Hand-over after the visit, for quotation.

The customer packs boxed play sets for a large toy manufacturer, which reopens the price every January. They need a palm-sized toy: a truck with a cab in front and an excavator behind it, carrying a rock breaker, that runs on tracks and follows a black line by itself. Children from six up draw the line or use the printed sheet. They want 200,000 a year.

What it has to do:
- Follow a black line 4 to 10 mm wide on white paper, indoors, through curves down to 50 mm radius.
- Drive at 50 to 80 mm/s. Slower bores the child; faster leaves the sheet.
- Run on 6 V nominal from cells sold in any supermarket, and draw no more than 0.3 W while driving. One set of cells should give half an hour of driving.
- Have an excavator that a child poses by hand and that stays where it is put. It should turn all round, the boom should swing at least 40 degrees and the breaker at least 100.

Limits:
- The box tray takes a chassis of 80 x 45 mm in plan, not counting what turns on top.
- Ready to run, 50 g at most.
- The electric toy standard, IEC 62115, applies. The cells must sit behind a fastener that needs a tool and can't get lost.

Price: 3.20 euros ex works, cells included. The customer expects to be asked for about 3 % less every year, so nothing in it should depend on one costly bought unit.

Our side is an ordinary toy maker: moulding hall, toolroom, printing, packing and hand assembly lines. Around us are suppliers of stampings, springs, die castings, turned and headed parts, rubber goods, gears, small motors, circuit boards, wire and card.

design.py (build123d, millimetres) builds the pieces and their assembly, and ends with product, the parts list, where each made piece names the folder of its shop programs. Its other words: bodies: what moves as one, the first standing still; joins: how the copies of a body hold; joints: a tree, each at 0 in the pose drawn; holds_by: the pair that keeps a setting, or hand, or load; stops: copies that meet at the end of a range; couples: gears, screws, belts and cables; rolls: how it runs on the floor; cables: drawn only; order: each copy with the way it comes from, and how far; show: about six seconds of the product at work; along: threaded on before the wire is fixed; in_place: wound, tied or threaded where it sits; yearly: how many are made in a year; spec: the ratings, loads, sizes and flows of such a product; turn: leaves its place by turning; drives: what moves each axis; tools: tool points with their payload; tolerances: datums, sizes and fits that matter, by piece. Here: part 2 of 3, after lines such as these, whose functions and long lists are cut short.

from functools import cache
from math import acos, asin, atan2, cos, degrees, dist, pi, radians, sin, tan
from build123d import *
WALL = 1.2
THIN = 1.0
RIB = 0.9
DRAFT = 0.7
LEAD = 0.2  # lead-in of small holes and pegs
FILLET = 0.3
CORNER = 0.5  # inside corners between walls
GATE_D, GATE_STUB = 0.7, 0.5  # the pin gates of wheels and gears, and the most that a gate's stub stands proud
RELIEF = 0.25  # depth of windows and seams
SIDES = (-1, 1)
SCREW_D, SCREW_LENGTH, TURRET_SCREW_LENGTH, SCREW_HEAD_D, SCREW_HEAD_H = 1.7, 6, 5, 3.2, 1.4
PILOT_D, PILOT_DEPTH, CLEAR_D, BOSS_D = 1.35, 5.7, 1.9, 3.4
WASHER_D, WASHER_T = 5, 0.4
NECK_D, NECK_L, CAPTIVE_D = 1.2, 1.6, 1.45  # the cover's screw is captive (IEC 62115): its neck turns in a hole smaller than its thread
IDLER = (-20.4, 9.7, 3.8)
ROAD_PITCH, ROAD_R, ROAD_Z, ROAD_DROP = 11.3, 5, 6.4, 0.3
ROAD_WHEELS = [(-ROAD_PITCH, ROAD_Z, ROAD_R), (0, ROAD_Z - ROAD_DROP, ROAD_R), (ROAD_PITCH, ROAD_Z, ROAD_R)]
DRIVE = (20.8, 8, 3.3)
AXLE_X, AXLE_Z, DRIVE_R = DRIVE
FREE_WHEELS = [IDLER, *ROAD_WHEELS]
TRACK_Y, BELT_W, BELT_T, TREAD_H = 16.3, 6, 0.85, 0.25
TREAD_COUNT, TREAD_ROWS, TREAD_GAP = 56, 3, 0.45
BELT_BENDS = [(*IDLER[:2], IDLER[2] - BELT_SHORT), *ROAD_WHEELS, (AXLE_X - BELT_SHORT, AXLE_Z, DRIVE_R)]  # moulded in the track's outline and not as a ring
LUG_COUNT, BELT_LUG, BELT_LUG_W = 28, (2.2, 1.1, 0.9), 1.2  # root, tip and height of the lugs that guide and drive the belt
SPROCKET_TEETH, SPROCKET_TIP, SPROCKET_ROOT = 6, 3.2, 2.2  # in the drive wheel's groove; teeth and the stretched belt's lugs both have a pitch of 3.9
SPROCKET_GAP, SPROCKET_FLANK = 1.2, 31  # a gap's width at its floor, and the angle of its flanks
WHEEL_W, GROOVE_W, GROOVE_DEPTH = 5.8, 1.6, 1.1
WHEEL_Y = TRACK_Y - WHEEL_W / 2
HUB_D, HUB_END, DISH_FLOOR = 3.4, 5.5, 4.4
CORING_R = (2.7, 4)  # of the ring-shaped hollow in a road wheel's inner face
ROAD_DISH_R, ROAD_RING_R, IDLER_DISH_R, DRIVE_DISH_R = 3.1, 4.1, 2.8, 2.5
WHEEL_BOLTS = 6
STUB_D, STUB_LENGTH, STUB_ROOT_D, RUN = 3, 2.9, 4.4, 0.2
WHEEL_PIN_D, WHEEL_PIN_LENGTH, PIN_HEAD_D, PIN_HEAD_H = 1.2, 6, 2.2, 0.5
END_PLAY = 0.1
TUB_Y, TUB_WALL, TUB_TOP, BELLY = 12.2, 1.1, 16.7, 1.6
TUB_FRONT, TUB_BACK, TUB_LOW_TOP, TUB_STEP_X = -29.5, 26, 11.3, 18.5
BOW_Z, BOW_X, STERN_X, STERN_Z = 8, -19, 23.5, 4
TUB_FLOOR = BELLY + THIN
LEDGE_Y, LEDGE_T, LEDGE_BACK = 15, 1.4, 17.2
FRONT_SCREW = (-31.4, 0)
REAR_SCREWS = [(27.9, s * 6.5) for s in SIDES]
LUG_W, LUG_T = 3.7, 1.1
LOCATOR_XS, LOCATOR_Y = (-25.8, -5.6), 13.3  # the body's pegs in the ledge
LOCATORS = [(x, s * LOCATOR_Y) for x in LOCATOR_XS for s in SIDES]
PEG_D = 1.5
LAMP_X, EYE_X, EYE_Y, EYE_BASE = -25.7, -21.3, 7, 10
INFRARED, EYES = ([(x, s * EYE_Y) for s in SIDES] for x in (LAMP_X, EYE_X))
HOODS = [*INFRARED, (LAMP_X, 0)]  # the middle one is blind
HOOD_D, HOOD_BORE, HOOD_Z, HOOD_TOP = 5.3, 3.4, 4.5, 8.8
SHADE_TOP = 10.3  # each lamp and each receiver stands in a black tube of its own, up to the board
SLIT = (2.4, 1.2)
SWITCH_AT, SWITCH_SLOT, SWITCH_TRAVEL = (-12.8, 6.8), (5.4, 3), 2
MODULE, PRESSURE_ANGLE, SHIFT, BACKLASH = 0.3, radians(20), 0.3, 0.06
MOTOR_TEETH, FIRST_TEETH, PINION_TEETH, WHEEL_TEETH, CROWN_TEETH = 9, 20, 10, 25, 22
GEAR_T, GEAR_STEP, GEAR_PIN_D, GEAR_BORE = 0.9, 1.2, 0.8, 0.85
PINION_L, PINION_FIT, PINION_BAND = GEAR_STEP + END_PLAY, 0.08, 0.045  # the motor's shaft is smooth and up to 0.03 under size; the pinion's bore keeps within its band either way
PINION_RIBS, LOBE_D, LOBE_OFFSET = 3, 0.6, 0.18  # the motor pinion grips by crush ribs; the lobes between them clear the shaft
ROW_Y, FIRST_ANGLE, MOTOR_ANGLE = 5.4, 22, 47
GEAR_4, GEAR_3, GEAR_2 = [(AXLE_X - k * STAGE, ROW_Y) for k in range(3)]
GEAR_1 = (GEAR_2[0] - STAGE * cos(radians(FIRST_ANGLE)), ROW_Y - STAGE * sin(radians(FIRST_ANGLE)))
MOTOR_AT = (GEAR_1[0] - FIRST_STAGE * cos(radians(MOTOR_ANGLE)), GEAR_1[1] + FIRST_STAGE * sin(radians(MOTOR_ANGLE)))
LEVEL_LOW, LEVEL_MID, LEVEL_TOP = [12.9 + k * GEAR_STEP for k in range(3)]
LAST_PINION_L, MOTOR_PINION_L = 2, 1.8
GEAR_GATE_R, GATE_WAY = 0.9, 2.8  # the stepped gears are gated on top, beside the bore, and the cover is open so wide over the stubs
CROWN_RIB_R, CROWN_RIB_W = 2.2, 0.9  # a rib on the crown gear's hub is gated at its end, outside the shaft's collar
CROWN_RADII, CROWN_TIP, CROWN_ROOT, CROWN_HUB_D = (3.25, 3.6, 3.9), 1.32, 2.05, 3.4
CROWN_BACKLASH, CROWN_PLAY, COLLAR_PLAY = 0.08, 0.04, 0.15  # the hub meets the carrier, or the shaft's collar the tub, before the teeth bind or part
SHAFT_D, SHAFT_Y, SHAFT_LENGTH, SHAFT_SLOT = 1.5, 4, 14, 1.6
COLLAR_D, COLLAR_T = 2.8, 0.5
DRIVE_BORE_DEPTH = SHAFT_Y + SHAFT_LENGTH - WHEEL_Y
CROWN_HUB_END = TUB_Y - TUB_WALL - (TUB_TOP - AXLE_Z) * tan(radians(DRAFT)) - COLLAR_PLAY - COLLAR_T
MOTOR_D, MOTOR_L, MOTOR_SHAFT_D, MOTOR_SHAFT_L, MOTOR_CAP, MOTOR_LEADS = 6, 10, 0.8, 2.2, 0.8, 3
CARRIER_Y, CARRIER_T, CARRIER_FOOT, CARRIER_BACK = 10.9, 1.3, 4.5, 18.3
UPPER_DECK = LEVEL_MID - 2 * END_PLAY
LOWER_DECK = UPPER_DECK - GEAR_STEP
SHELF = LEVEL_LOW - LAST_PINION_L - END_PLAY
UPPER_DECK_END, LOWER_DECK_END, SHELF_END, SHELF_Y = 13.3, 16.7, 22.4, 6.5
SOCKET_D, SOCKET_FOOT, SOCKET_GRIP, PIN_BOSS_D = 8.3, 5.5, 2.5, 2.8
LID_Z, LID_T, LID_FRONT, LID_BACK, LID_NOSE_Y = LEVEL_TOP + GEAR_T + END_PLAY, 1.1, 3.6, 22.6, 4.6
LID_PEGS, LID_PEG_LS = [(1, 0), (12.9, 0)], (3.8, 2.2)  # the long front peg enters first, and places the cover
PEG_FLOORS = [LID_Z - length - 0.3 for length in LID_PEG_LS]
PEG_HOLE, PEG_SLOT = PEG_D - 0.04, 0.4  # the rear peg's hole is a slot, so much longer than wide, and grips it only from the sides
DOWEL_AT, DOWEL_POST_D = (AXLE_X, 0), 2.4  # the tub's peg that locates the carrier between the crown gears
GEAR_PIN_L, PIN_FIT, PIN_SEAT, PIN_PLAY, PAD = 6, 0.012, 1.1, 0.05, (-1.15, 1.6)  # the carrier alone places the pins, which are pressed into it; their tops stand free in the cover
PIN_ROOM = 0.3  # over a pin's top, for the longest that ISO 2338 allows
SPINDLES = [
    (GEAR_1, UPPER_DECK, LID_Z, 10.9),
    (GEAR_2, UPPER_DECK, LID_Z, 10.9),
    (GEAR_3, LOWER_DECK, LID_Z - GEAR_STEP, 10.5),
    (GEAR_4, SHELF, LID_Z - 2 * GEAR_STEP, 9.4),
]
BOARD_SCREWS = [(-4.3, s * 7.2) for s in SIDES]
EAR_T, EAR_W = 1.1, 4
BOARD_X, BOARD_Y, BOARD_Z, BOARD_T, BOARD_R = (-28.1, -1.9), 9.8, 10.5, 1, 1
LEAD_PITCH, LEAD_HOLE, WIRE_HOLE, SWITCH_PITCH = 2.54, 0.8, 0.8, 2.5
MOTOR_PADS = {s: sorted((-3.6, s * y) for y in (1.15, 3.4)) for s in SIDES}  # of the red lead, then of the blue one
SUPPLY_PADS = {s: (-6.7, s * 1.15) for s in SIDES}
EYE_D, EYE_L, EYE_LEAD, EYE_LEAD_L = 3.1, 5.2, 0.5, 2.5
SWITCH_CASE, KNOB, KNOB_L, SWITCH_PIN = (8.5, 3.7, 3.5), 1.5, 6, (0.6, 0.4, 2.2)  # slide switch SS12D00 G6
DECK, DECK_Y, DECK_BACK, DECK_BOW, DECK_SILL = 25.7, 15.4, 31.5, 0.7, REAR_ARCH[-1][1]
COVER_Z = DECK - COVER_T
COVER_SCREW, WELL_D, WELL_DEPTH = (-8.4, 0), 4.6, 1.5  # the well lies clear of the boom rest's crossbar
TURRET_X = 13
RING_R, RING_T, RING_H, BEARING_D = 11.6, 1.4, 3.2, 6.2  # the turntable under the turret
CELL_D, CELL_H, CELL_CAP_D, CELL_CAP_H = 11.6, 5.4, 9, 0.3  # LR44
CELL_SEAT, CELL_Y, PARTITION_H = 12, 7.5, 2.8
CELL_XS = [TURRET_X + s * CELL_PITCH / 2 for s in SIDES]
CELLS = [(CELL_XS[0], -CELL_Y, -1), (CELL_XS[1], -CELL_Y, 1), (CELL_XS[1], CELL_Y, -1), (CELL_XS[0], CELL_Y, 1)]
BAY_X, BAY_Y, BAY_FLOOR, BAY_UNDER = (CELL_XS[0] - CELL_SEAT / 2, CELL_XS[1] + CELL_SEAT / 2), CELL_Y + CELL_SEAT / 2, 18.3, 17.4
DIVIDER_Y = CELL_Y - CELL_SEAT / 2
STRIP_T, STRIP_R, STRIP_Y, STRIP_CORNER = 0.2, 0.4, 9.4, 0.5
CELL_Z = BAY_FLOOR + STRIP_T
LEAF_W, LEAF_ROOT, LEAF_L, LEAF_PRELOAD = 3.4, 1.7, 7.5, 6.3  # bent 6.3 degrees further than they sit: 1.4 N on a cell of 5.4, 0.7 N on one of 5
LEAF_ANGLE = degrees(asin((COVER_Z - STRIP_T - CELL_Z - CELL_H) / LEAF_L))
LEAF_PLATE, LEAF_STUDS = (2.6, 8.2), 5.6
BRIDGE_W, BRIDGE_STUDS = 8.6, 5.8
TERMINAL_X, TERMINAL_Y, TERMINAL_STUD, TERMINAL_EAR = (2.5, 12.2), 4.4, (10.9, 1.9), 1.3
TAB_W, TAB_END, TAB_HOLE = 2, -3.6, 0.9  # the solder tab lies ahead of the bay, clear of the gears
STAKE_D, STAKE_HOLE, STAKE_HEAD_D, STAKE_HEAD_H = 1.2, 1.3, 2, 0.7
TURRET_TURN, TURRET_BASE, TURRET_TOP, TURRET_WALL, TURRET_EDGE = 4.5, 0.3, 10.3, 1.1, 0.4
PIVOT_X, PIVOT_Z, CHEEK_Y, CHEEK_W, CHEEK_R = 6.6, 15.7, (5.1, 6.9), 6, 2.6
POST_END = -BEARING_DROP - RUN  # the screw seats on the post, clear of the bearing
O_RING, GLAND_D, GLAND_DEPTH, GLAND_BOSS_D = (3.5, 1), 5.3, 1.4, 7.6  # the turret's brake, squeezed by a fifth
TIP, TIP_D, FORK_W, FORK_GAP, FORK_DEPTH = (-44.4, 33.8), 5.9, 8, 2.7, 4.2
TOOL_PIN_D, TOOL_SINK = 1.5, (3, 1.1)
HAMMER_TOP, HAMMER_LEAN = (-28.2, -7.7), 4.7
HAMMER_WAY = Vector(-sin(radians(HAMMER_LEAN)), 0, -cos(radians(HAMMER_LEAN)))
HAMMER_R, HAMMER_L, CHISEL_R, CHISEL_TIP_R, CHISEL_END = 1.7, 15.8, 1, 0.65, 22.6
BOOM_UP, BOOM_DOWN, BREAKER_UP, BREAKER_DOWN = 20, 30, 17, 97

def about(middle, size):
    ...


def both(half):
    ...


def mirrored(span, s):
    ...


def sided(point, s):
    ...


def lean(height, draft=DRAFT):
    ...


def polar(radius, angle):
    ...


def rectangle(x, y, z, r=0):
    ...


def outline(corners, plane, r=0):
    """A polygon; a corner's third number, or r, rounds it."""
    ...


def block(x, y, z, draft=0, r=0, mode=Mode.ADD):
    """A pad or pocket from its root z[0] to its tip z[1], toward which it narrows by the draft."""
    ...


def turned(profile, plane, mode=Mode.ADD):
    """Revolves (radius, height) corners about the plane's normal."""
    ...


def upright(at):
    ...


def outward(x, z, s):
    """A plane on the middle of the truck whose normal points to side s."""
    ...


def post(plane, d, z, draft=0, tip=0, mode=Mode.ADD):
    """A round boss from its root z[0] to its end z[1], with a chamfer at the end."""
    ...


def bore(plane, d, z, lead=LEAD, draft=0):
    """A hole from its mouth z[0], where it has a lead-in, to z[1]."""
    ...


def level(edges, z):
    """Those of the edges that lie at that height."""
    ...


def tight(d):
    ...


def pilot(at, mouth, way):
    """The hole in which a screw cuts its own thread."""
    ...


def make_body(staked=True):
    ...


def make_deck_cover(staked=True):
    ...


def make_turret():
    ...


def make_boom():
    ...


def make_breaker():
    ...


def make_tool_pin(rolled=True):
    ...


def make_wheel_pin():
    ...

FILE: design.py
# ---------------------------------------------------------------- chassis
def tub_side(less=0):
    """The tub's outline from the side, or that of the room less inside it."""
    top = TUB_TOP + less
    front, back = TUB_FRONT + less, TUB_BACK - less
    return outline([(front, top), (front + lean(top - BOW_Z, 1), BOW_Z + less / 2), (BOW_X + less / 4, BELLY + less), (STERN_X - 0.4 * less, BELLY + less), (back - lean(top - STERN_Z), STERN_Z + 0.4 * less), (back, top)], Plane.XZ)


def shades():
    """The top of the blind hood, and the tubes that keep the lamps' light from the receivers."""
    with BuildPart() as tubes:
        post(upright(HOODS[-1]), HOOD_D, (HOOD_Z, HOOD_TOP), DRAFT)
        for at in INFRARED + EYES:
            post(upright(at), HOOD_D + 0.2, (BELLY, SHADE_TOP), DRAFT)
        for x, y in INFRARED:
            block((TUB_FRONT, x), about(y, 2 * THIN), (HOOD_Z, SHADE_TOP), DRAFT)
        for at in EYES:
            bore(upright(at), HOOD_BORE, (SHADE_TOP, BELLY), draft=DRAFT)
    return tubes.part


def tub_room():
    """The tub's inside, round the shades and the two ribs that carry the board's front."""
    with BuildPart() as room:
        extrude(tub_side(THIN), amount=TUB_Y, both=True)
        block((TUB_FRONT - 1, TUB_BACK + 1), both(TUB_Y - TUB_WALL), (TUB_TOP, BELLY), DRAFT, mode=Mode.INTERSECT)
        fillet(room.edges().filter_by(lambda e: e.center().Z < TUB_TOP - 1), CORNER)
        add(shades(), mode=Mode.SUBTRACT)
        for s in SIDES:
            block((TUB_FRONT, BOARD_X[0] + 1), about(s * EYE_Y / 2, THIN), (BOARD_Z, HOOD_Z), -DRAFT, mode=Mode.SUBTRACT)
    return room.part


@cache
def make_tub():
    with BuildPart() as tub:
        extrude(tub_side(), amount=TUB_Y, both=True)
        under = TUB_TOP - LEDGE_T
        block((TUB_FRONT, LEDGE_BACK), both(LEDGE_Y), (TUB_TOP, under), r=0.8)
        for s in SIDES:  # a cove under the ledge, broken at the pegs' holes
            cove = [(TUB_Y, under - 2 * CORNER), (TUB_Y, under, CORNER), (TUB_Y + 2 * CORNER, under), (TUB_Y + 2 * CORNER, TUB_TOP), (TUB_Y - CORNER, TUB_TOP), (TUB_Y - CORNER, under - 2 * CORNER)]
            extrude(outline([(s * y, *rest) for y, *rest in cove], Plane.YZ.offset(LEDGE_BACK)), amount=LEDGE_BACK - TUB_FRONT - 0.1, dir=(-1, 0, 0))
            for x in LOCATOR_XS:
                block(about(x, PEG_D + RUN), mirrored((TUB_Y, LEDGE_Y), s), (under, under - CORNER), mode=Mode.SUBTRACT)
        for at in HOODS:
            post(upright(at), HOOD_D, (HOOD_TOP, HOOD_Z), DRAFT)
        add(tub_room(), mode=Mode.SUBTRACT)
        block((TUB_STEP_X, TUB_BACK + 1), both(LEDGE_Y), (TUB_LOW_TOP, TUB_TOP), -DRAFT, mode=Mode.SUBTRACT)

        # Lugs for the body's screws
        for (x, y), top, thick, wall in [(FRONT_SCREW, TUB_TOP, LEDGE_T, TUB_FRONT + THIN / 2), *((at, TUB_LOW_TOP, LUG_T, TUB_BACK - THIN / 2) for at in REAR_SCREWS)]:
            post(upright((x, y)), LUG_W, (top, top - thick))
            block(tuple(sorted((x, wall))), about(y, LUG_W), (top, top - thick))
            bore(upright((x, y)), CLEAR_D, (top, top - thick), 0)
        for at in LOCATORS:
            bore(upright(at), PEG_D + RUN, (TUB_TOP, TUB_TOP - LEDGE_T))

        # Hoods of the lamps, the slits of the receivers and the switch's slot
        for at in INFRARED:
            bore(upright(at), HOOD_BORE, (SHADE_TOP, HOOD_Z), draft=DRAFT)
        bore(upright(HOODS[-1]), HOOD_BORE - 0.2, (HOOD_Z, HOOD_TOP - WALL), 0, DRAFT)
        for at in EYES:
            block(*(about(*span) for span in zip(at, SLIT)), (BELLY, BELLY + 3.5), r=0.5, mode=Mode.SUBTRACT)
        block(*(about(*span) for span in zip(SWITCH_AT, SWITCH_SLOT)), (TUB_FLOOR, BELLY), -30, r=0.4, mode=Mode.SUBTRACT)

        # Seats of the board and the carrier, and the studs that keep the motors in their sockets
        for s in SIDES:
            post(upright(sided(MOTOR_AT, s)), PEG_D, (TUB_FLOOR, UPPER_DECK - MOTOR_L - 2 * END_PLAY))
        for at in BOARD_SCREWS:
            post(upright(at), BOSS_D + 0.2, (TUB_FLOOR, BOARD_Z - EAR_T), DRAFT)
            pilot(at, BOARD_Z - EAR_T, -1)

        # Bearings of the half shafts, the carrier's dowel between them, and the wheels' stubs
        for s in SIDES:
            block(about(AXLE_X, 4.2), mirrored((SHELF_Y - 1.4, SHELF_Y), s), (TUB_FLOOR, AXLE_Z + SHAFT_SLOT / 2), DRAFT)
        with BuildSketch(Plane.XZ):
            with Locations((AXLE_X, AXLE_Z)):
                Circle(SHAFT_SLOT / 2)
                Trapezoid(SHAFT_SLOT + 0.2, 4, 88.6, rotation=180, align=(Align.CENTER, Align.MAX))
        extrude(amount=TUB_Y, both=True, mode=Mode.SUBTRACT)
        post(upright(DOWEL_AT), DOWEL_POST_D, (TUB_FLOOR, SHELF - WALL), DRAFT)
        post(upright(DOWEL_AT), PEG_D, (SHELF - WALL, SHELF), tip=0.3)
        roots = level(tub.edges(), TUB_FLOOR)
        fillet(roots.filter_by(lambda e: any(dist(tuple(e @ 0.5)[:2], at) < BOSS_D for at in (*BOARD_SCREWS, DOWEL_AT))), CORNER)
        for s in SIDES:
            for x, z, _ in FREE_WHEELS:
                shoulder, end = WHEEL_Y - END_PLAY, WHEEL_Y + STUB_LENGTH - END_PLAY
                post(outward(x, z, s), STUB_ROOT_D, (TUB_Y, shoulder))
                post(outward(x, z, s), STUB_D, (shoulder, end), tip=LEAD)
                bore(outward(x, z, s), tight(WHEEL_PIN_D), (end, WHEEL_Y + HUB_END + END_PLAY - WHEEL_PIN_LENGTH), 0.1)
    return tub.part


@cache
def make_carrier():
    inner = CARRIER_Y - CARRIER_T
    with BuildPart() as carrier:
        # Side walls and three decks, stepping down to the rear
        for s in SIDES:
            for end in (CARRIER_FOOT, LID_Z):
                block((MOTOR_AT[0], CARRIER_BACK), mirrored((inner, CARRIER_Y), s), (LOWER_DECK, end), DRAFT)
        block((MOTOR_AT[0], UPPER_DECK_END), both(inner + 0.3), (LOWER_DECK, UPPER_DECK))
        block((LID_PEGS[0][0] - BOSS_D / 2 - 0.2, MOTOR_AT[0] + 1), both(MOTOR_AT[1]), (LOWER_DECK, UPPER_DECK), DRAFT)
        block((UPPER_DECK_END - WALL, LOWER_DECK_END), both(inner + 0.3), (LOWER_DECK - WALL, LOWER_DECK))
        block((LOWER_DECK_END - WALL, LOWER_DECK_END), both(SHELF_Y), (SHELF, LOWER_DECK))
        block((LOWER_DECK_END - WALL, SHELF_END), both(SHELF_Y), (SHELF - WALL, SHELF))
        for at in LID_PEGS:
            post(upright(at), BOSS_D + 0.2, (LOWER_DECK, LID_Z), DRAFT)
        post(upright(LID_PEGS[0]), BOSS_D, (LOWER_DECK, PEG_FLOORS[0] - THIN), DRAFT)
        bore(upright(LID_PEGS[0]), PEG_HOLE, (LID_Z, PEG_FLOORS[0]), draft=DRAFT)
        depth = LID_Z - PEG_FLOORS[1]
        for drop, wider in ((0, LEAD), (LEAD, 0), (depth, -lean(depth - LEAD))):
            with BuildSketch(Plane.XY.offset(LID_Z - drop)):
                with Locations(LID_PEGS[1]):
                    SlotCenterToCenter(PEG_SLOT, PEG_HOLE + 2 * wider)
        loft(ruled=True, mode=Mode.SUBTRACT)
        bore(upright(DOWEL_AT), PEG_D + PIN_PLAY, (SHELF - WALL, SHELF))
        for s in SIDES:
            motor = upright(sided(MOTOR_AT, s))
            # Cap of the half shaft's inner bearing
            block((AXLE_X - (SHELF_END - AXLE_X), SHELF_END), mirrored((SHAFT_Y - 0.2, SHELF_Y), s), (SHELF, AXLE_Z + SHAFT_SLOT / 2))
            # Motor socket, ear and pin bosses
            for end in (SOCKET_FOOT, UPPER_DECK):
                post(motor, SOCKET_D, (LOWER_DECK, end), DRAFT)
            x, y = BOARD_SCREWS[s > 0]
            post(upright((x, y)), EAR_W, (BOARD_Z, BOARD_Z - EAR_T))
            block((x, MOTOR_AT[0]), about(y, EAR_W), (BOARD_Z, BOARD_Z - EAR_T))
            block((MOTOR_AT[0] - SOCKET_D / 2 - 0.1, MOTOR_AT[0]), about(y, EAR_W), (BOARD_Z, UPPER_DECK), DRAFT)
            bore(upright((x, y)), CLEAR_D, (BOARD_Z, BOARD_Z - EAR_T), 0)
            for at, deck, _, foot in SPINDLES:
                if at is not GEAR_4:
                    post(upright(sided(at, s)), PIN_BOSS_D - 0.6 * (at is GEAR_3), (deck - THIN / 2, foot - THIN), DRAFT)
                bore(upright(sided(at, s)), GEAR_PIN_D - PIN_FIT, (deck, foot), 0.1)
            grip = UPPER_DECK - SOCKET_GRIP
            turned([(0, SOCKET_FOOT), (MOTOR_D / 2 + 0.05, SOCKET_FOOT), (tight(MOTOR_D) / 2, grip), (tight(MOTOR_D) / 2, UPPER_DECK), (0, UPPER_DECK)], motor, Mode.SUBTRACT)
            # Half ring that the motor's face stops on
            with BuildSketch(Plane.XY.offset(UPPER_DECK)):
                with Locations(Location(sided(MOTOR_AT, s), -s * MOTOR_ANGLE)):
                    Circle(SOCKET_D / 2 - 0.2)
                    Circle(MOTOR_D / 2 - THIN, mode=Mode.SUBTRACT)
                    Rectangle(SOCKET_D, SOCKET_D, align=(Align.MAX, Align.CENTER), mode=Mode.INTERSECT)
            extrude(amount=LID_T)
    return carrier.part


@cache
def make_gear_cover():
    with BuildPart() as lid:
        with BuildSketch(Plane.XY.offset(LID_Z)) as plate:
            add(rectangle((LID_FRONT, LID_BACK), both(CARRIER_Y - 0.1), 0))
            add(rectangle((LID_PEGS[0][0] - BOSS_D / 2, LID_FRONT), both(LID_NOSE_Y), 0))
            fillet(plate.vertices(), 1)
        extrude(amount=LID_T)
        for at, length in zip(LID_PEGS, LID_PEG_LS):
            post(upright(at), PEG_D, (LID_Z, LID_Z - length), DRAFT, tip=0.3)
        for s in SIDES:
            for (x, y), _, face, foot in SPINDLES:
                if face < LID_Z:
                    block((x + PAD[0], x + PAD[1]), about(s * y, GATE_WAY + 2 * RIB), (LID_Z, face), DRAFT, r=0.5)
                    block(about(x, 2 * GATE_WAY), about(s * y, GATE_WAY), (face, face + GATE_STUB), DRAFT, mode=Mode.SUBTRACT)
                    bore(upright((x, s * y)), PIN_SEAT, (face + GATE_STUB, foot + GEAR_PIN_L + PIN_ROOM), 0.1)
                else:
                    bore(upright((x, s * y)), GATE_WAY, (face, face + LID_T), 0)
    return lid.part


@cache
def make_retainer():
    front, back = TUB_STEP_X + 0.1, TUB_BACK + 0.05
    with BuildPart() as retainer:
        block((front, back), both(TUB_Y), (TUB_LOW_TOP, TUB_TOP), DRAFT)
        block((front - 1, back - 1.1), both(TUB_Y - TUB_WALL), (TUB_TOP, TUB_LOW_TOP), DRAFT, mode=Mode.SUBTRACT)
        for s in SIDES:
            block(about(AXLE_X, SHAFT_SLOT - 0.1), mirrored((TUB_Y - TUB_WALL, TUB_Y), s), (TUB_LOW_TOP, AXLE_Z + SHAFT_SLOT / 2))
        for x, y in REAR_SCREWS:
            post(upright((x, y)), LUG_W, (TUB_LOW_TOP, TUB_LOW_TOP + LUG_T))
            block((back - 0.5, x), about(y, LUG_W), (TUB_LOW_TOP, TUB_LOW_TOP + LUG_T))
            bore(upright((x, y)), CLEAR_D, (TUB_LOW_TOP, TUB_LOW_TOP + LUG_T), 0)
    return retainer.part


# ---------------------------------------------------------------- gears
def tooth_angle(count, shift, radius):
    """Half the angle that an involute tooth fills at that radius."""
    pitch = MODULE * count / 2
    pressure = acos(min(pitch * cos(PRESSURE_ANGLE) / radius, 1))
    involute = lambda a: tan(a) - a
    return (pi / 2 + 2 * shift * tan(PRESSURE_ANGLE)) / count - BACKLASH / 4 / pitch + involute(PRESSURE_ANGLE) - involute(pressure)


def teeth(count, z):
    """A spur gear's outline with a tooth on +x; pinions are shifted out, wheels in."""
    shift, addendum = (SHIFT, 0.9) if count < 17 else (-SHIFT, 1)
    pitch = MODULE * count / 2
    root, tip = pitch - MODULE * (1.25 - shift), pitch + MODULE * (addendum + shift)
    start = max(root, pitch * cos(PRESSURE_ANGLE))
    radii = (start, (start + tip) / 2, tip)
    with BuildSketch(Plane.XY.offset(z)) as gear:
        with BuildLine():
            for k in range(count):
                point = lambda r, s, k=k: polar(r, 2 * pi * k / count + s * tooth_angle(count, shift, r))
                for s in SIDES:
                    ThreePointArc([point(r, s) for r in radii])
                    if start > root:
                        Line(point(root, s), point(start, s))
                Line(point(tip, -1), point(tip, 1))
                Line(point(root, 1), point(root, -1, k + 1))
        make_face()
    return gear.sketch


def stepped_gear(wheel, pinion, length):
    """The wheel stands on z = 0; the pinion rises from it, or hangs under it if length is negative."""
    with BuildPart() as gear:
        extrude(teeth(wheel, 0), amount=GEAR_T)
        extrude(teeth(pinion, GEAR_T if length > 0 else 0), amount=length)
        bore(Plane.XY, GEAR_BORE, (min(length, 0), GEAR_T + max(length, 0)), 0.1)
    return gear.part


def make_first_gear():
    return stepped_gear(FIRST_TEETH, PINION_TEETH, GEAR_STEP)


def make_middle_gear():
    return stepped_gear(WHEEL_TEETH, PINION_TEETH, -PINION_L)


def make_last_gear():
    return stepped_gear(WHEEL_TEETH, PINION_TEETH, -LAST_PINION_L)


def make_motor_pinion():
    with BuildPart() as pinion:
        extrude(teeth(MOTOR_TEETH, 0), amount=MOTOR_PINION_L)
        bore(Plane.XY, MOTOR_SHAFT_D - PINION_FIT, (0, MOTOR_PINION_L), 0.1)
        with BuildSketch():
            with PolarLocations(LOBE_OFFSET, PINION_RIBS, start_angle=180 / PINION_RIBS):
                Circle(LOBE_D / 2)
        extrude(amount=MOTOR_PINION_L, mode=Mode.SUBTRACT)
    return pinion.part


def crown_tooth(radius):
    """The section of a face tooth at that radius: a rack that rolls on the last pinion."""
    rolling = radius * PINION_TEETH / CROWN_TEETH
    slope = tan(acos(MODULE * PINION_TEETH / 2 * cos(PRESSURE_ANGLE) / rolling))
    gap = lambda z: max(rolling * tooth_angle(PINION_TEETH, SHIFT, rolling) + (rolling - z) * slope + CROWN_BACKLASH / 2, 0.06)
    half = lambda z: pi * radius / CROWN_TEETH - gap(z)
    return outline([(-half(CROWN_ROOT), CROWN_ROOT), (-half(CROWN_TIP), CROWN_TIP), (half(CROWN_TIP), CROWN_TIP), (half(CROWN_ROOT), CROWN_ROOT)], Plane.YZ.offset(radius))


def make_crown_gear():
    """z runs outward from the last pinion's axis."""
    with BuildPart() as crown:
        post(Plane.XY, 2 * CROWN_RADII[-1] + 0.1, (CROWN_ROOT, CROWN_ROOT + GEAR_T))
        post(Plane.XY, CROWN_HUB_D, (SHELF_Y - ROW_Y + CROWN_PLAY, CROWN_ROOT))
        post(Plane.XY, CROWN_HUB_D, (CROWN_ROOT, CROWN_HUB_END - ROW_Y), tip=LEAD)
        block((COLLAR_D / 2, CROWN_RIB_R), about(0, CROWN_RIB_W), (CROWN_ROOT, CROWN_HUB_END - ROW_Y))
        tooth = loft([crown_tooth(r) for r in CROWN_RADII], ruled=True, mode=Mode.PRIVATE)
        with PolarLocations(0, CROWN_TEETH):
            add(tooth)
        bore(Plane.XY, tight(SHAFT_D), (CROWN_HUB_END - ROW_Y, 0))
    return crown.part


def half_shaft_profile():
    """From the inner end outward. The crown gear is pressed on up to the collar."""
    r, collar = SHAFT_D / 2, CROWN_HUB_END - SHAFT_Y
    shoulder = [(r, collar), (COLLAR_D / 2, collar), (COLLAR_D / 2, collar + COLLAR_T), (r, collar + COLLAR_T)]
    return [(0, 0), (r - LEAD, 0), (r, LEAD), *shoulder, (r, SHAFT_LENGTH - LEAD), (r - LEAD, SHAFT_LENGTH), (0, SHAFT_LENGTH)]


def make_half_shaft():
    with BuildPart() as shaft:
        turned(half_shaft_profile(), Plane.XY)
    return shaft.part


# ---------------------------------------------------------------- wheels and belt
def twin_disc(radius, depth=GROOVE_DEPTH):
    """The rim of a wheel from its inner face to its outer: two discs and the groove for the belt's lugs."""
    near, far = about(WHEEL_W / 2, GROOVE_W)
    return [(radius, 0, 0.25), (radius, near - 0.1), (radius - depth, near, FILLET), (radius - depth, far, FILLET), (radius, far + 0.1), (radius, WHEEL_W, 0.3)]


def free_wheel(radius, face):
    hub = [(HUB_D / 2, DISH_FLOOR, FILLET), (HUB_D / 2 - 0.1, HUB_END, 0.3), (0, HUB_END)]
    turned([(0, 0), *twin_disc(radius), *face, *hub], Plane.XY)
    bore(Plane.XY, STUB_D + RUN, (0, STUB_LENGTH))
    bore(Plane.XY, WHEEL_PIN_D + RUN, (HUB_END, 0), 0)


def make_road_wheel():
    with BuildPart() as wheel:
        free_wheel(ROAD_R, [(ROAD_RING_R + 0.15, WHEEL_W), (ROAD_RING_R, WHEEL_W - RELIEF), (ROAD_DISH_R + 0.2, WHEEL_W - RELIEF, 0.4), (ROAD_DISH_R - 0.2, DISH_FLOOR, FILLET)])
        inner, outer = CORING_R
        turned([(inner, 0), (outer, 0), (outer - 0.1, THIN, FILLET), (inner + 0.1, THIN, FILLET)], Plane.XY, Mode.SUBTRACT)
    return wheel.part


def make_idler():
    with BuildPart() as wheel:
        free_wheel(IDLER[2], [(IDLER_DISH_R, WHEEL_W), (IDLER_DISH_R - 0.1, DISH_FLOOR)])
        with BuildSketch(Plane.XY.offset(DISH_FLOOR)):
            with PolarLocations(IDLER_DISH_R - 0.2, WHEEL_BOLTS):
                Circle(0.45)
        extrude(amount=WHEEL_W - DISH_FLOOR - RELIEF)
    return wheel.part


def make_drive_wheel():
    with BuildPart() as wheel:
        face = [(DRIVE_DISH_R, WHEEL_W), (DRIVE_DISH_R - 0.05, WHEEL_W - 0.5), (DRIVE_DISH_R - 0.55, WHEEL_W - 0.5), (DRIVE_DISH_R - 0.6, WHEEL_W, 0.2), (0, WHEEL_W)]
        turned([(0, 0), *twin_disc(DRIVE_R, DRIVE_R - SPROCKET_ROOT + FILLET), *face], Plane.XY)
        with BuildSketch(Plane.XY.offset(WHEEL_W / 2)) as sprocket:
            Circle(SPROCKET_TIP)
            floor, mouth = SPROCKET_GAP / 2, SPROCKET_GAP / 2 + lean(SPROCKET_TIP - SPROCKET_ROOT, SPROCKET_FLANK)
            with PolarLocations(0, SPROCKET_TEETH):
                Polygon((SPROCKET_ROOT, -floor), (SPROCKET_TIP, -mouth), (SPROCKET_TIP, mouth), (SPROCKET_ROOT, floor), align=None, mode=Mode.SUBTRACT)
            fillet(sprocket.vertices(), LEAD)
        extrude(amount=GROOVE_W / 2 + 0.2, both=True)
        with BuildSketch(Plane.XY.offset(WHEEL_W - 0.5)):
            with PolarLocations(DRIVE_DISH_R - 0.3, WHEEL_BOLTS):
                Rectangle(1, 0.7)
        extrude(amount=0.4)
        bore(Plane.XY, tight(SHAFT_D), (0, DRIVE_BORE_DEPTH))
    return wheel.part


def belt_line(grow):
    """The line round the belt's five bends, grow outside its inner face."""
    normals = [atan2(b[1] - a[1], b[0] - a[0]) - acos((a[2] - b[2]) / dist(a[:2], b[:2])) for a, b in zip(BELT_BENDS, BELT_BENDS[1:] + BELT_BENDS[:1])]
    on = lambda w, angle: (w[0] + (w[2] + grow) * cos(angle), w[1] + (w[2] + grow) * sin(angle))
    with BuildLine() as line:
        for k, bend in enumerate(BELT_BENDS):
            first, last = normals[k - 1], normals[k]
            ThreePointArc(on(bend, first), on(bend, first + (last - first) % (2 * pi) / 2), on(bend, last))
            Line(on(bend, last), on(BELT_BENDS[(k + 1) % len(BELT_BENDS)], last))
    return line.wire()


def band(inner, outer, gaps=()):
    with BuildSketch(Plane.XZ) as ring:
        add(Face(belt_line(outer), [belt_line(inner)]))
        if gaps:
            with Locations(*gaps):
                Rectangle(TREAD_GAP, 2, mode=Mode.SUBTRACT)
    return ring.sketch


def along_belt(grow, toward, count, first=0):
    """Evenly spaced places on the belt's line, with y pointing inward, from where it comes nearest to a point."""
    path = belt_line(grow)
    origin = path.param_at_point(path.closest_points(toward)[0])
    places = [(origin + (k + first) / count) % 1 for k in range(count)]
    return [Location(path @ u, (0, 0, 1), degrees(atan2((path % u).Y, (path % u).X))) for u in places]


@cache
def make_belt():
    row = (BELT_W + TREAD_GAP) / TREAD_ROWS
    root, tip, height = BELT_LUG
    lug = [(root / 2, 0), (root / 2, BELT_T / 2), (tip / 2, BELT_T / 2 + height)]
    with BuildPart() as belt:
        extrude(band(0, BELT_T), amount=BELT_W / 2, both=True)
        with BuildSketch(Plane.XZ):
            with Locations(*along_belt(BELT_T / 2, (AXLE_X + 2 * DRIVE_R, AXLE_Z, 0), LUG_COUNT)):
                Polygon(*lug, *((-x, y) for x, y in lug[::-1]), align=None)
        extrude(amount=BELT_LUG_W / 2, both=True)
        blocks = band(BELT_T, BELT_T + TREAD_H, along_belt(BELT_T, (0, 0, 0), TREAD_COUNT, 0.5))
        for k in range(TREAD_ROWS):
            extrude(Pos(0, k * row - BELT_W / 2) * blocks, amount=row - TREAD_GAP, dir=(0, 1, 0))
    return belt.part


# ---------------------------------------------------------------- electrics
def leads(at, pitch, count):
    return [(at[0] + (k - (count - 1) / 2) * pitch, at[1]) for k in range(count)]


def optic_leads(at):
    """The two holes of a lamp or receiver, the outer one first."""
    return sorted(((at[0], at[1] + s * LEAD_PITCH / 2) for s in SIDES), key=lambda hole: -abs(hole[1]))


def make_board():
    with BuildPart() as board:
        with BuildSketch():
            add(rectangle(BOARD_X, both(BOARD_Y), 0, BOARD_R))
            with Locations(*BOARD_SCREWS):
                Circle(CLEAR_D / 2, mode=Mode.SUBTRACT)
            with Locations(*(p for at in INFRARED + EYES for p in optic_leads(at)), *leads(SWITCH_AT, SWITCH_PITCH, 3)):
                Circle(LEAD_HOLE / 2, mode=Mode.SUBTRACT)
            with Locations(*(p for s in SIDES for p in (*MOTOR_PADS[s], SUPPLY_PADS[s]))):
                Circle(WIRE_HOLE / 2, mode=Mode.SUBTRACT)
        extrude(amount=BOARD_T)
    return board.part


def make_spring_contact():
    """Two leaves that press on the tops of two cells and join them; z = 0 lies on the deck cover."""
    slope = radians(LEAF_ANGLE)
    with BuildPart() as contact:
        with BuildSketch():
            RectangleRounded(*LEAF_PLATE, STRIP_CORNER)
            Rectangle(2 * LEAF_ROOT, LEAF_W)
            with GridLocations(1, LEAF_STUDS, 1, 2):
                Circle(STAKE_HOLE / 2, mode=Mode.SUBTRACT)
        extrude(amount=STRIP_T)
        for s in SIDES:
            with BuildSketch(Plane.XZ):
                with BuildLine():
                    bend = JernArc((s * LEAF_ROOT, STRIP_T / 2), (s, 0), STRIP_R + STRIP_T / 2, s * LEAF_ANGLE)
                    Line(bend @ 1, bend @ 1 + Vector(s * cos(slope), sin(slope)) * LEAF_L)
                trace(line_width=STRIP_T)
            extrude(amount=LEAF_W / 2, both=True)
    return contact.part


def make_bridge_contact():
    """Lies under the two rear cells and joins them; the divider between them stands in its slot."""
    with BuildPart() as bridge:
        with BuildSketch():
            RectangleRounded(BRIDGE_W, 2 * STRIP_Y, STRIP_CORNER)
            Rectangle(THIN + RUN, 2 * DIVIDER_Y + RUN, mode=Mode.SUBTRACT)
            with GridLocations(BRIDGE_STUDS, 1, 2, 1):
                Circle(STAKE_HOLE / 2, mode=Mode.SUBTRACT)
        extrude(amount=STRIP_T)
    return bridge.part


def terminal_corners():
    """Tab, pad and the ear for the stud, with the radius of each corner."""
    (front, back), (near, far), (x, y) = TERMINAL_X, about(CELL_Y, TAB_W), TERMINAL_STUD
    pad = [(front, near), (front, TERMINAL_Y), (x - TERMINAL_EAR, TERMINAL_Y), (x - TERMINAL_EAR, y - TERMINAL_EAR), (back, y - TERMINAL_EAR), (back, STRIP_Y), (front, STRIP_Y), (front, far)]
    return [(TAB_END, near, STRIP_CORNER), *((*corner, FILLET) for corner in pad), (TAB_END, far, STRIP_CORNER)]


def make_terminal():
    """Lies under a front cell; the left one is the right one turned over."""
    with BuildPart() as terminal:
        with BuildSketch():
            add(outline(terminal_corners(), Plane.XY))
            with Locations(TERMINAL_STUD):
                Circle(STAKE_HOLE / 2, mode=Mode.SUBTRACT)
            with Locations((TAB_END + TAB_W / 2, CELL_Y)):
                Circle(TAB_HOLE / 2, mode=Mode.SUBTRACT)
        extrude(amount=STRIP_T)
    return terminal.part


# ---------------------------------------------------------------- bought parts
def make_cell():
    """LR44; the can's face (plus) is on z = 0."""
    with BuildPart() as cell:
        shoulder = CELL_H - CELL_CAP_H
        turned([(0, 0), (CELL_D / 2, 0, 0.3), (CELL_D / 2, shoulder, 0.5), (CELL_CAP_D / 2, shoulder), (CELL_CAP_D / 2 - 0.2, CELL_H), (0, CELL_H)], Plane.XY)
    return cell.part


def make_motor():
    with BuildPart() as motor:
        turned([(0, 0), (MOTOR_D / 2, 0, 0.2), (MOTOR_D / 2, MOTOR_CAP - MOTOR_L), (MOTOR_D / 2 - 0.1, MOTOR_CAP - MOTOR_L), (MOTOR_D / 2 - 0.1, -MOTOR_L), (0, -MOTOR_L)], Plane.XY)
        bore(Plane.XY, MOTOR_SHAFT_D + 0.04, (0, 1 - MOTOR_L), 0)
    return motor.part


def make_motor_rotor():
    with BuildPart() as rotor:
        post(Plane.XY, MOTOR_SHAFT_D, (1.05 - MOTOR_L, MOTOR_SHAFT_L), tip=0.1)
    return rotor.part


def make_optic():
    """3 mm round package without a flange, T-1."""
    with BuildPart() as optic:
        turned([(0, 0), (EYE_D / 2, 0), (EYE_D / 2, EYE_L, EYE_D / 2 - 0.05), (0, EYE_L)], Plane.XY)
        for x, y in optic_leads((0, 0)):
            block(about(x, EYE_LEAD), about(y, EYE_LEAD), (0, -EYE_LEAD_L))
    return optic.part

def make_switch():
    length, width, height = SWITCH_CASE
    with BuildPart() as case:
        block(about(0, length), about(0, width), (0, -height))
        block(about(0, 4 + SWITCH_TRAVEL), about(0, 2.6), (-1.2, 0.3 - height), mode=Mode.SUBTRACT)
        block(about(0, KNOB + SWITCH_TRAVEL + 0.2), about(0, KNOB + 0.1), (-1.2, -height), mode=Mode.SUBTRACT)
        for x, _ in leads((0, 0), SWITCH_PITCH, 3):
            block(about(x, SWITCH_PIN[0]), about(0, SWITCH_PIN[1]), (0, SWITCH_PIN[2]))
    return case.part


def make_switch_knob():
    height = SWITCH_CASE[2]
    with BuildPart() as knob:
        block(about(0, 4), about(0, 2.5), (-1.25, 0.35 - height))
        block(about(0, KNOB), about(0, KNOB), (-1.25, -height - KNOB_L))
    return knob.part


def tapping_screw(length, washer=0, neck=0):
    with BuildPart() as screw:
        flange = [(WASHER_D / 2, 0), (WASHER_D / 2, washer), (SCREW_HEAD_D / 2, washer)] if washer else [(SCREW_HEAD_D / 2, 0)]
        shank = [(SCREW_D / 2, -neck), (NECK_D / 2, -neck), (NECK_D / 2, 0)] if neck else [(SCREW_D / 2, 0)]
        top = washer + SCREW_HEAD_H
        turned([(0, -length), (0.15, -length), (SCREW_D / 2, 0.8 * SCREW_D - length), *shank, *flange, (SCREW_HEAD_D / 2, top, 0.6), (0, top)], Plane.XY)
        for x, y in ((0.9, 0.2), (0.2, 0.9)):
            block(both(x), both(y), (top, top - 0.7), 8, mode=Mode.SUBTRACT)
    return screw.part


def make_screw():
    return tapping_screw(SCREW_LENGTH)


def make_turret_screw():
    return tapping_screw(TURRET_SCREW_LENGTH, WASHER_T)


def make_cover_screw():
    return tapping_screw(SCREW_LENGTH, neck=NECK_L)


def make_o_ring():
    inside, cord = O_RING
    with BuildPart() as ring:
        Torus((inside + cord) / 2, cord / 2)
    return ring.part


def make_gear_pin():
    with BuildPart() as pin:
        Cylinder(GEAR_PIN_D / 2, GEAR_PIN_L, align=(Align.CENTER, Align.CENTER, Align.MIN))
        chamfer(pin.edges().filter_by(GeomType.CIRCLE), 0.1)
    return pin.part


# ---------------------------------------------------------------- places
def meshed(driven_at, driven_teeth, driven_turn, at, count):
    """The turn of a pinion whose teeth stand in the gaps of the wheel that it drives."""
    line = degrees(atan2(at[1] - driven_at[1], at[0] - driven_at[0]))
    return line + 180 - (180 - driven_teeth * (line - driven_turn)) / count


def train(s):
    """Where the gears of side s lie, from the last to the motor's pinion."""
    centres = [sided(g, s) for g in (GEAR_4, GEAR_3, GEAR_2, GEAR_1, MOTOR_AT)]
    meshes = [(WHEEL_TEETH, PINION_TEETH)] * 3 + [(FIRST_TEETH, MOTOR_TEETH)]
    turns = [s * 90]
    for k, (wheel, pinion) in enumerate(meshes):
        turns.append(meshed(centres[k], wheel, turns[k], centres[k + 1], pinion))
    levels = (LEVEL_LOW, LEVEL_MID, LEVEL_TOP, LEVEL_MID, LEVEL_MID)
    return [Location((*at, z), (0, 0, turn)) for at, z, turn in zip(centres, levels, turns)]


def on_axle(wheel, s, y):
    return Location((wheel[0], s * y, wheel[1]), (-s * 90, 0, 0))


TRAINS = [train(s) for s in SIDES]
ON_TURRET = Location((TURRET_X, 0, DECK), (0, 0, TURRET_TURN))
ON_BOOM = ON_TURRET * Pos(PIVOT_X, 0, PIVOT_Z)
ON_BREAKER = ON_BOOM * Pos(TIP[0], 0, TIP[1])
ARM_AXIS = [sin(radians(TURRET_TURN)), -cos(radians(TURRET_TURN)), 0]
CHISEL_POINT = Vector(HAMMER_TOP[0], 0, HAMMER_TOP[1]) + HAMMER_WAY * CHISEL_END
UPSIDE_DOWN = Rot(180, 0, 0)

if __name__ == "__main__":
    road_wheel, idler, drive_wheel, wheel_pin = make_road_wheel(), make_idler(), make_drive_wheel(), make_wheel_pin()
    first_gear, middle_gear, last_gear, crown_gear = make_first_gear(), make_middle_gear(), make_last_gear(), make_crown_gear()
    motor, rotor, pinion, half_shaft = make_motor(), make_motor_rotor(), make_motor_pinion(), make_half_shaft()
    cell, contact, terminal = make_cell(), make_spring_contact(), make_terminal()
    optic, screw, gear_pin = make_optic(), make_screw(), make_gear_pin()
    assembly = Compound(children=[
        Location() * make_tub(),  # Tub-1
        Location() * make_body(),  # Body-1
        Location() * make_deck_cover(),  # Deck cover-1
        ON_TURRET * make_turret(),  # Turret-1
        ON_BOOM * make_boom(),  # Boom-1
        ON_BREAKER * make_breaker(),  # Breaker-1
        ON_BREAKER * on_axle((0, 0), -1, FORK_W / 2 - TOOL_SINK[1]) * make_tool_pin(),  # Tool pin-1
        ON_TURRET * Pos(0, 0, POST_END) * UPSIDE_DOWN * make_turret_screw(),  # Turret screw-1
        ON_TURRET * Pos(0, 0, RING_H - GLAND_DEPTH + O_RING[1] / 2) * make_o_ring(),  # O-ring-1
        *[Pos(0, s * TRACK_Y, 0) * make_belt() for s in SIDES],  # Belt
        *[on_axle(w, s, WHEEL_Y) * road_wheel for s in SIDES for w in ROAD_WHEELS],  # Road wheel
        *[on_axle(IDLER, s, WHEEL_Y) * idler for s in SIDES],  # Idler
        *[on_axle(w, s, WHEEL_Y + HUB_END + END_PLAY) * wheel_pin for s in SIDES for w in FREE_WHEELS],  # Wheel pin
        *[on_axle(DRIVE, s, WHEEL_Y) * drive_wheel for s in SIDES],  # Drive wheel
        *[on_axle(DRIVE, s, SHAFT_Y) * half_shaft for s in SIDES],  # Half shaft
        *[on_axle(DRIVE, s, ROW_Y) * crown_gear for s in SIDES],  # Crown gear
        Location() * make_carrier(),  # Carrier-1
        Location() * make_gear_cover(),  # Gear cover-1
        Location() * make_retainer(),  # Retainer-1
        *[t[0] * last_gear for t in TRAINS],  # Last gear
        *[t[k] * middle_gear for t in TRAINS for k in (2, 1)],  # Middle gear
        *[t[3] * first_gear for t in TRAINS],  # First gear
        *[t[4] * pinion for t in TRAINS],  # Motor pinion
        *[Pos(*sided(MOTOR_AT, s), UPPER_DECK) * motor for s in SIDES],  # Motor
        *[Pos(*sided(MOTOR_AT, s), UPPER_DECK) * rotor for s in SIDES],  # Motor rotor
        *[Pos(*sided(at, s), foot) * gear_pin for s in SIDES for at, _, _, foot in SPINDLES],  # Gear pin
        Pos(0, 0, BOARD_Z) * make_board(),  # Board-1
        *[Pos(*at, EYE_BASE) * UPSIDE_DOWN * optic for at in INFRARED],  # Infrared lamp
        *[Pos(*at, EYE_BASE) * UPSIDE_DOWN * optic for at in EYES],  # Phototransistor
        Pos(*SWITCH_AT, BOARD_Z) * make_switch(),  # Switch-1
        Pos(SWITCH_AT[0] - SWITCH_TRAVEL / 2, SWITCH_AT[1], BOARD_Z) * make_switch_knob(),  # Switch knob-1
        *[Pos(TURRET_X, s * CELL_Y, COVER_Z) * UPSIDE_DOWN * contact for s in SIDES],  # Spring contact
        Pos(CELL_XS[1], 0, BAY_FLOOR) * make_bridge_contact(),  # Bridge contact-1
        Pos(0, 0, CELL_Z) * UPSIDE_DOWN * terminal,  # Terminal-1
        Pos(0, 0, BAY_FLOOR) * terminal,  # Terminal-2
        *[(Pos(x, y, CELL_Z) if pole > 0 else Pos(x, y, CELL_Z + CELL_H) * UPSIDE_DOWN) * cell for x, y, pole in CELLS],  # Cell
        *[Pos(*at, BOARD_Z + BOARD_T) * screw for at in BOARD_SCREWS],  # Screw
        Pos(*FRONT_SCREW, TUB_TOP - LEDGE_T) * UPSIDE_DOWN * screw,  # Screw-3
        *[Pos(*at, TUB_LOW_TOP - LUG_T) * UPSIDE_DOWN * screw for at in REAR_SCREWS],  # Screw
        Pos(*COVER_SCREW, DECK - WELL_DEPTH) * make_cover_screw(),  # Cover screw-1
    ])

YELLOW, BLACK, WHITE = "#ffae1f plastic", "#18181a plastic", "#f1efe6 plastic"
NAMES = {-1: "left", 1: "right"}
RATIO = FIRST_TEETH / MOTOR_TEETH * (WHEEL_TEETH / PINION_TEETH) ** 3 * CROWN_TEETH / PINION_TEETH
MOTOR_RPM, MOTOR_RATED, MOTOR_STALL, EFFICIENCY = 14500, 0.013e-3, 0.069e-3, 0.5  # N m, on a straight run at the board's steady 3.8 V
MOTOR_OHMS, VOLTS = 90, 6
MOTOR_NAME = f"coreless DC motor 0610, 6 x 10, {VOLTS} V 0.1 W, {MOTOR_OHMS} ohm, 28000 rpm free, clockwise with red on plus, with 45 mm leads"
SWITCH_NAME = "slide switch SS12D00 G6, 50 V 0.5 A"


def thread(length, neck=0):
    return [{"male": True, "d": SCREW_D, "pitch": -0.7, "from": [0, 0, -neck], "to": [0, 0, -length]}]


def made(name, material, finish, **more):
    return {name: {"folder": name.lower().replace(" ", "_"), "material": material, "finish": finish, **more}}


def copies(name, count, first=1):
    return [f"{name}-{first + k}" for k in range(count)]


def of_side(name, s, count=1):
    return copies(name, count, 1 + count * (s > 0))


def hinge(name, at, axis, on="frame", **more):
    return {"name": name, "type": "hinge", "on": on, "moves": name, "at": list(at), "axis": list(axis), **more}


def track(s):
    """Bodies, joints, couples, joins and the drive of one side."""
    side, one = NAMES[s], lambda name: of_side(name, s)[0]
    main, rotor = f"{side} track", f"{side} motor"
    gears = [one("Last gear"), *of_side("Middle gear", s, 2)[::-1], one("First gear"), one("Motor pinion")]
    stages = [*(f"{side} gear {k}" for k in (4, 3, 2, 1)), rotor]
    ratios = [s * CROWN_TEETH / PINION_TEETH, *[-WHEEL_TEETH / PINION_TEETH] * 3, -FIRST_TEETH / MOTOR_TEETH]
    wheels = dict(zip([f"{side} idler", *(f"{side} road wheel {k}" for k in (1, 2, 3))], [one("Idler"), *of_side("Road wheel", s, 3)]))
    return {
        "bodies": {main: [one("Half shaft"), one("Crown gear"), one("Drive wheel")], **{n: [c] for n, c in (*zip(stages, gears), *wheels.items())}, rotor: [one("Motor rotor"), one("Motor pinion")]},
        "joints": [
            *(hinge(n, (x, s * TRACK_Y, z), (0, -1, 0)) for n, (x, z, _) in zip([main, *wheels], [DRIVE, *FREE_WHEELS])),
            *(hinge(n, place.position, (0, 0, 1)) for n, place in zip(stages, TRAINS[s > 0])),
        ],
        "couples": [
            *({"follows": n, "drive": d, "ratio": r, "between": [a, b]} for n, d, r, a, b in zip(stages, [main, *stages], ratios, gears, [one("Crown gear"), *gears])),
            *({"follows": n, "drive": main, "between": [c, one("Drive wheel")], "belt": one("Belt")} for n, c in wheels.items()),
        ],
        "joins": [
            [one("Crown gear"), one("Half shaft"), "press"],
            [one("Drive wheel"), one("Half shaft"), "press"],
            [one("Motor pinion"), one("Motor rotor"), "press"],
            [one("Motor"), "Carrier-1", "press"],
            *([c, "Tub-1", "press"] for c in of_side("Wheel pin", s, 4)),
            *([c, "Carrier-1", "press"] for c in of_side("Gear pin", s, 4)),
            [one("Infrared lamp"), "Board-1", "solder"],
            [one("Phototransistor"), "Board-1", "solder"],
            ["Deck cover-1", one("Spring contact"), "stake"],
            ["Body-1", one("Terminal"), "stake"],
        ],
        "drives": [{"joint": main, "by": [one("Motor"), one("Motor rotor")], "rated": round(MOTOR_RATED * RATIO * EFFICIENCY, 4), "peak": round(MOTOR_STALL * RATIO * EFFICIENCY, 4), "speed": round(6 * MOTOR_RPM / RATIO), "brake": False}],
    }


def wire(d, colour, *points):
    return {"d": d, "finish": f"{colour} plastic", "through": [["frame", list(at), list(way)] for at, way in points]}


def motor_lead(s, k):
    """From the motor's cap forward along the tub's floor, back in a loop, and up into the board."""
    start = Vector(MOTOR_AT[0], s * MOTOR_AT[1] + (k - 0.5) * MOTOR_LEADS, UPPER_DECK - MOTOR_L)
    (x, y), low, turn, bend = MOTOR_PADS[s][k], TUB_FLOOR + 0.2, -15, 1.8
    way = (Vector(x, y) - Vector(start.X, start.Y)).normalized()
    on_floor = Vector(start.X, start.Y, low) + way * (start.Z - low)
    loop = [((x - 2, y - s * 0.3, low), AHEAD), ((turn, y, low), AHEAD), ((turn - bend, y, low + bend), UP), ((turn, y, low + 2 * bend), ASTERN), ((x - bend, y, low + 2 * bend), ASTERN)]
    return wire(0.35, ("red", "blue")[k], (start, DOWN), (on_floor, way), *loop, ((x, y, low + 3 * bend), UP), ((x, y, BOARD_Z), UP))


def supply_lead(s):
    """From the eye of a terminal's tab forward into the cab and back down into the board: slack enough to lay the body beside the tub."""
    tab = (TAB_END + TAB_W / 2, s * CELL_Y, BAY_FLOOR + STRIP_T / 2)
    (x, y), turn, bend, low = SUPPLY_PADS[s], -23, 2.6, BOARD_Z + BOARD_T + 3.2
    loop = [((turn, tab[1], low + 2 * bend), AHEAD), ((turn - bend, s * (CELL_Y - 1), low + bend), DOWN), ((turn, s * (CELL_Y - 2), low), ASTERN), ((x - bend, y, low), ASTERN)]
    return wire(0.7, "orange" if s > 0 else "black", (tab, AHEAD), *loop, ((x, y, low - bend), DOWN), ((x, y, BOARD_Z + BOARD_T), DOWN))


def put(names, way, travel):
    return {"put": names if isinstance(names, list) else [names], "from": list(way), "travel": travel}


UP, DOWN, AHEAD, ASTERN = (0, 0, 1), (0, 0, -1), (-1, 0, 0), (1, 0, 0)
TRACKS = [track(s) for s in SIDES]
gathered = lambda key: [item for side in TRACKS for item in side[key]]

product = {
    "name": "Line-following toy excavator with breaker",
    "yearly": 200000,
    "pieces": {
        **made("Tub", "ABS", BLACK),
        **made("Body", "ABS", YELLOW, set=True),
        **made("Deck cover", "ABS", YELLOW, set=True),
        **made("Turret", "ABS", YELLOW),
        **made("Boom", "ABS", YELLOW),
        **made("Breaker", "ABS", YELLOW),
        **made("Tool pin", "cold-heading steel C10C", "nickel", set=True),
        **made("Belt", "rubber NR", "black rubber"),
        **made("Road wheel", "ABS", BLACK),
        **made("Idler", "ABS", BLACK),
        **made("Drive wheel", "ABS", BLACK),
        **made("Wheel pin", "cold-heading steel C10C", "blackened steel"),
        **made("Half shaft", "cold-heading steel C10C", "nickel"),
        **made("Carrier", "ABS", BLACK),
        **made("Gear cover", "ABS", BLACK),
        **made("Retainer", "ABS", BLACK),
        **made("Crown gear", "acetal (POM)", WHITE),
        **made("Last gear", "acetal (POM)", WHITE),
        **made("Middle gear", "acetal (POM)", WHITE),
        **made("First gear", "acetal (POM)", WHITE),
        **made("Motor pinion", "acetal (POM)", WHITE),
        **made("Board", "FR4", "green"),
        **made("Spring contact", "phosphor bronze", "nickel", flexible=True),
        **made("Bridge contact", "brass C260", "nickel"),
        **made("Terminal", "brass C260", "nickel"),
        "Motor": {"bought": MOTOR_NAME, "material": "steel", "finish": "nickel", "grams": 1.25},
        "Motor rotor": {"bought": MOTOR_NAME, "material": "steel", "finish": "steel", "grams": 0.05},
        "Gear pin": {"bought": f"ISO2338 {GEAR_PIN_D}x{GEAR_PIN_L}"},
        "O-ring": {"bought": f"ORING {O_RING[0]}x{O_RING[1]}"},
        "Infrared lamp": {"bought": "infrared LED 3 mm, flangeless, 940 nm, 20 mA, 80 degree beam", "material": "epoxy", "finish": "clear", "grams": 0.1},
        "Phototransistor": {"bought": "phototransistor 3 mm, flangeless, 940 nm, daylight filter, one gain group", "material": "epoxy", "finish": "black plastic", "grams": 0.1},
        "Switch": {"bought": SWITCH_NAME, "material": "steel", "finish": "nickel", "grams": 0.25},
        "Switch knob": {"bought": SWITCH_NAME, "material": "acetal (POM)", "finish": "black plastic", "grams": 0.05},
        "Cell": {"bought": "alkaline button cell LR44, 1.5 V 120 mAh", "material": "steel", "finish": "nickel", "grams": 2},
        "Screw": {"bought": "pan-head screw for plastics PA 1.7 x 6, cross recess", "material": "steel", "finish": "blackened steel", "grams": 0.16, "threads": thread(SCREW_LENGTH)},
        "Cover screw": {"bought": "captive pan-head screw for plastics PA 1.7 x 6, necked to 1.2, cross recess", "material": "steel", "finish": "blackened steel", "grams": 0.15, "threads": thread(SCREW_LENGTH, NECK_L)},
        "Turret screw": {"bought": "washer-head screw for plastics PWA 1.7 x 5, cross recess", "material": "steel", "finish": "nickel", "grams": 0.2, "threads": thread(TURRET_SCREW_LENGTH)},
    },
    "bodies": {
        "frame": ["Tub-1"],
        **{name: members for side in TRACKS for name, members in side["bodies"].items()},
        "turret": ["Turret-1", "Turret screw-1"],
        "boom": ["Boom-1", "Tool pin-1"],
        "breaker": ["Breaker-1"],
        "switch": ["Switch knob-1"],
    },
    "joins": [
        *gathered("joins"),
        ["Body-1", "Bridge contact-1", "stake"],
        ["Gear cover-1", "Carrier-1", "press"],
        ["Tool pin-1", "Boom-1", "press"],
        ["Tool pin-1", "Boom-1", "stake"],
        ["Boom-1", "Turret-1", "snap"],  # the hub's ramps spread each cheek by 0.4, and the pegs drop into its bores
        ["Switch-1", "Board-1", "solder"],
    ],
    "joints": [
        *gathered("joints"),
        hinge("turret", ON_TURRET.position, UP, holds_by=["O-ring-1", "Turret-1"]),
        hinge("boom", ON_BOOM.position, ARM_AXIS, "turret", range=[-BOOM_UP, BOOM_DOWN], holds_by=["Boom-1", "Turret-1"]),
        hinge("breaker", ON_BREAKER.position, ARM_AXIS, "boom", range=[-BREAKER_UP, BREAKER_DOWN], after={"turret": 90}, holds_by=["Breaker-1", "Boom-1"]),  # folds right under once it is clear of the cab
        {"name": "switch", "type": "slide", "on": "frame", "moves": "switch", "at": [*SWITCH_AT, BOARD_Z], "axis": [1, 0, 0], "range": [0, SWITCH_TRAVEL], "holds_by": ["Switch knob-1", "Switch-1"]},
    ],
    "stops": [
        *({"joint": "boom", "at": at, "between": ["Boom-1", "Turret-1"]} for at in (-BOOM_UP, BOOM_DOWN)),
        *({"joint": "breaker", "at": at, "between": ["Breaker-1", "Boom-1"]} for at in (-BREAKER_UP, BREAKER_DOWN)),
        *({"joint": "switch", "at": at, "between": ["Switch knob-1", "Switch-1"]} for at in (0, SWITCH_TRAVEL)),
    ],
    "couples": gathered("couples"),
    "drives": gathered("drives"),
    "tolerances": {"Motor pinion": {"features": [{"at": [0, 0, MOTOR_PINION_L / 2], "size": list(both(PINION_BAND))}]}},
    "tools": [{"on": "Breaker-1", "at": list((ON_BREAKER * Pos(CHISEL_POINT)).position), "payload_kg": 0}],  # the arm is only posed
    "rolls": {"along": [-1, 0, 0], "wheels": [[f"{NAMES[s]} road wheel 2", of_side("Road wheel", s, 3)[1]] for s in SIDES], "driven_by": "left road wheel 2"},
    # Supply: 6 V from four LR44 in series, 0.04 A running and 0.10 A with both motors stalled; a cell that is turned over closes no
    # loop. The way runs from the left terminal through the left cells, the bridge and the right cells to the right terminal; the
    # spring contacts in the deck cover join the tops. Orange (plus) and black lead to J1, and plus goes on through the resettable
    # fuse F1, the slide switch SW1, which stops everything, and the diode D5 to the regulator U3, set to 3.9 V, which feeds motors,
    # lamps, receivers and comparator. The voltage detector U2 behind D5 enables U3 through a diode from about 4 V up; U3's output then
    # holds the enable pin through a second diode, and a resistor keeps the pin low before. The gear trains are mirror images, so the motors
    # turn opposite ways. Left motor: J2, red on plus and blue on transistor Q1, clockwise from above. Right motor: J3, blue on
    # plus and red on Q2, anticlockwise. The lamps D1 and D2, in series at 10 mA, and the receivers Q3 and Q4 stand in the board; the comparator U1
    # stops the motor on the side whose receiver sees less than half of the other's light.
    "cables": [*(supply_lead(s) for s in SIDES), *(motor_lead(s, k) for s in SIDES for k in (0, 1))],
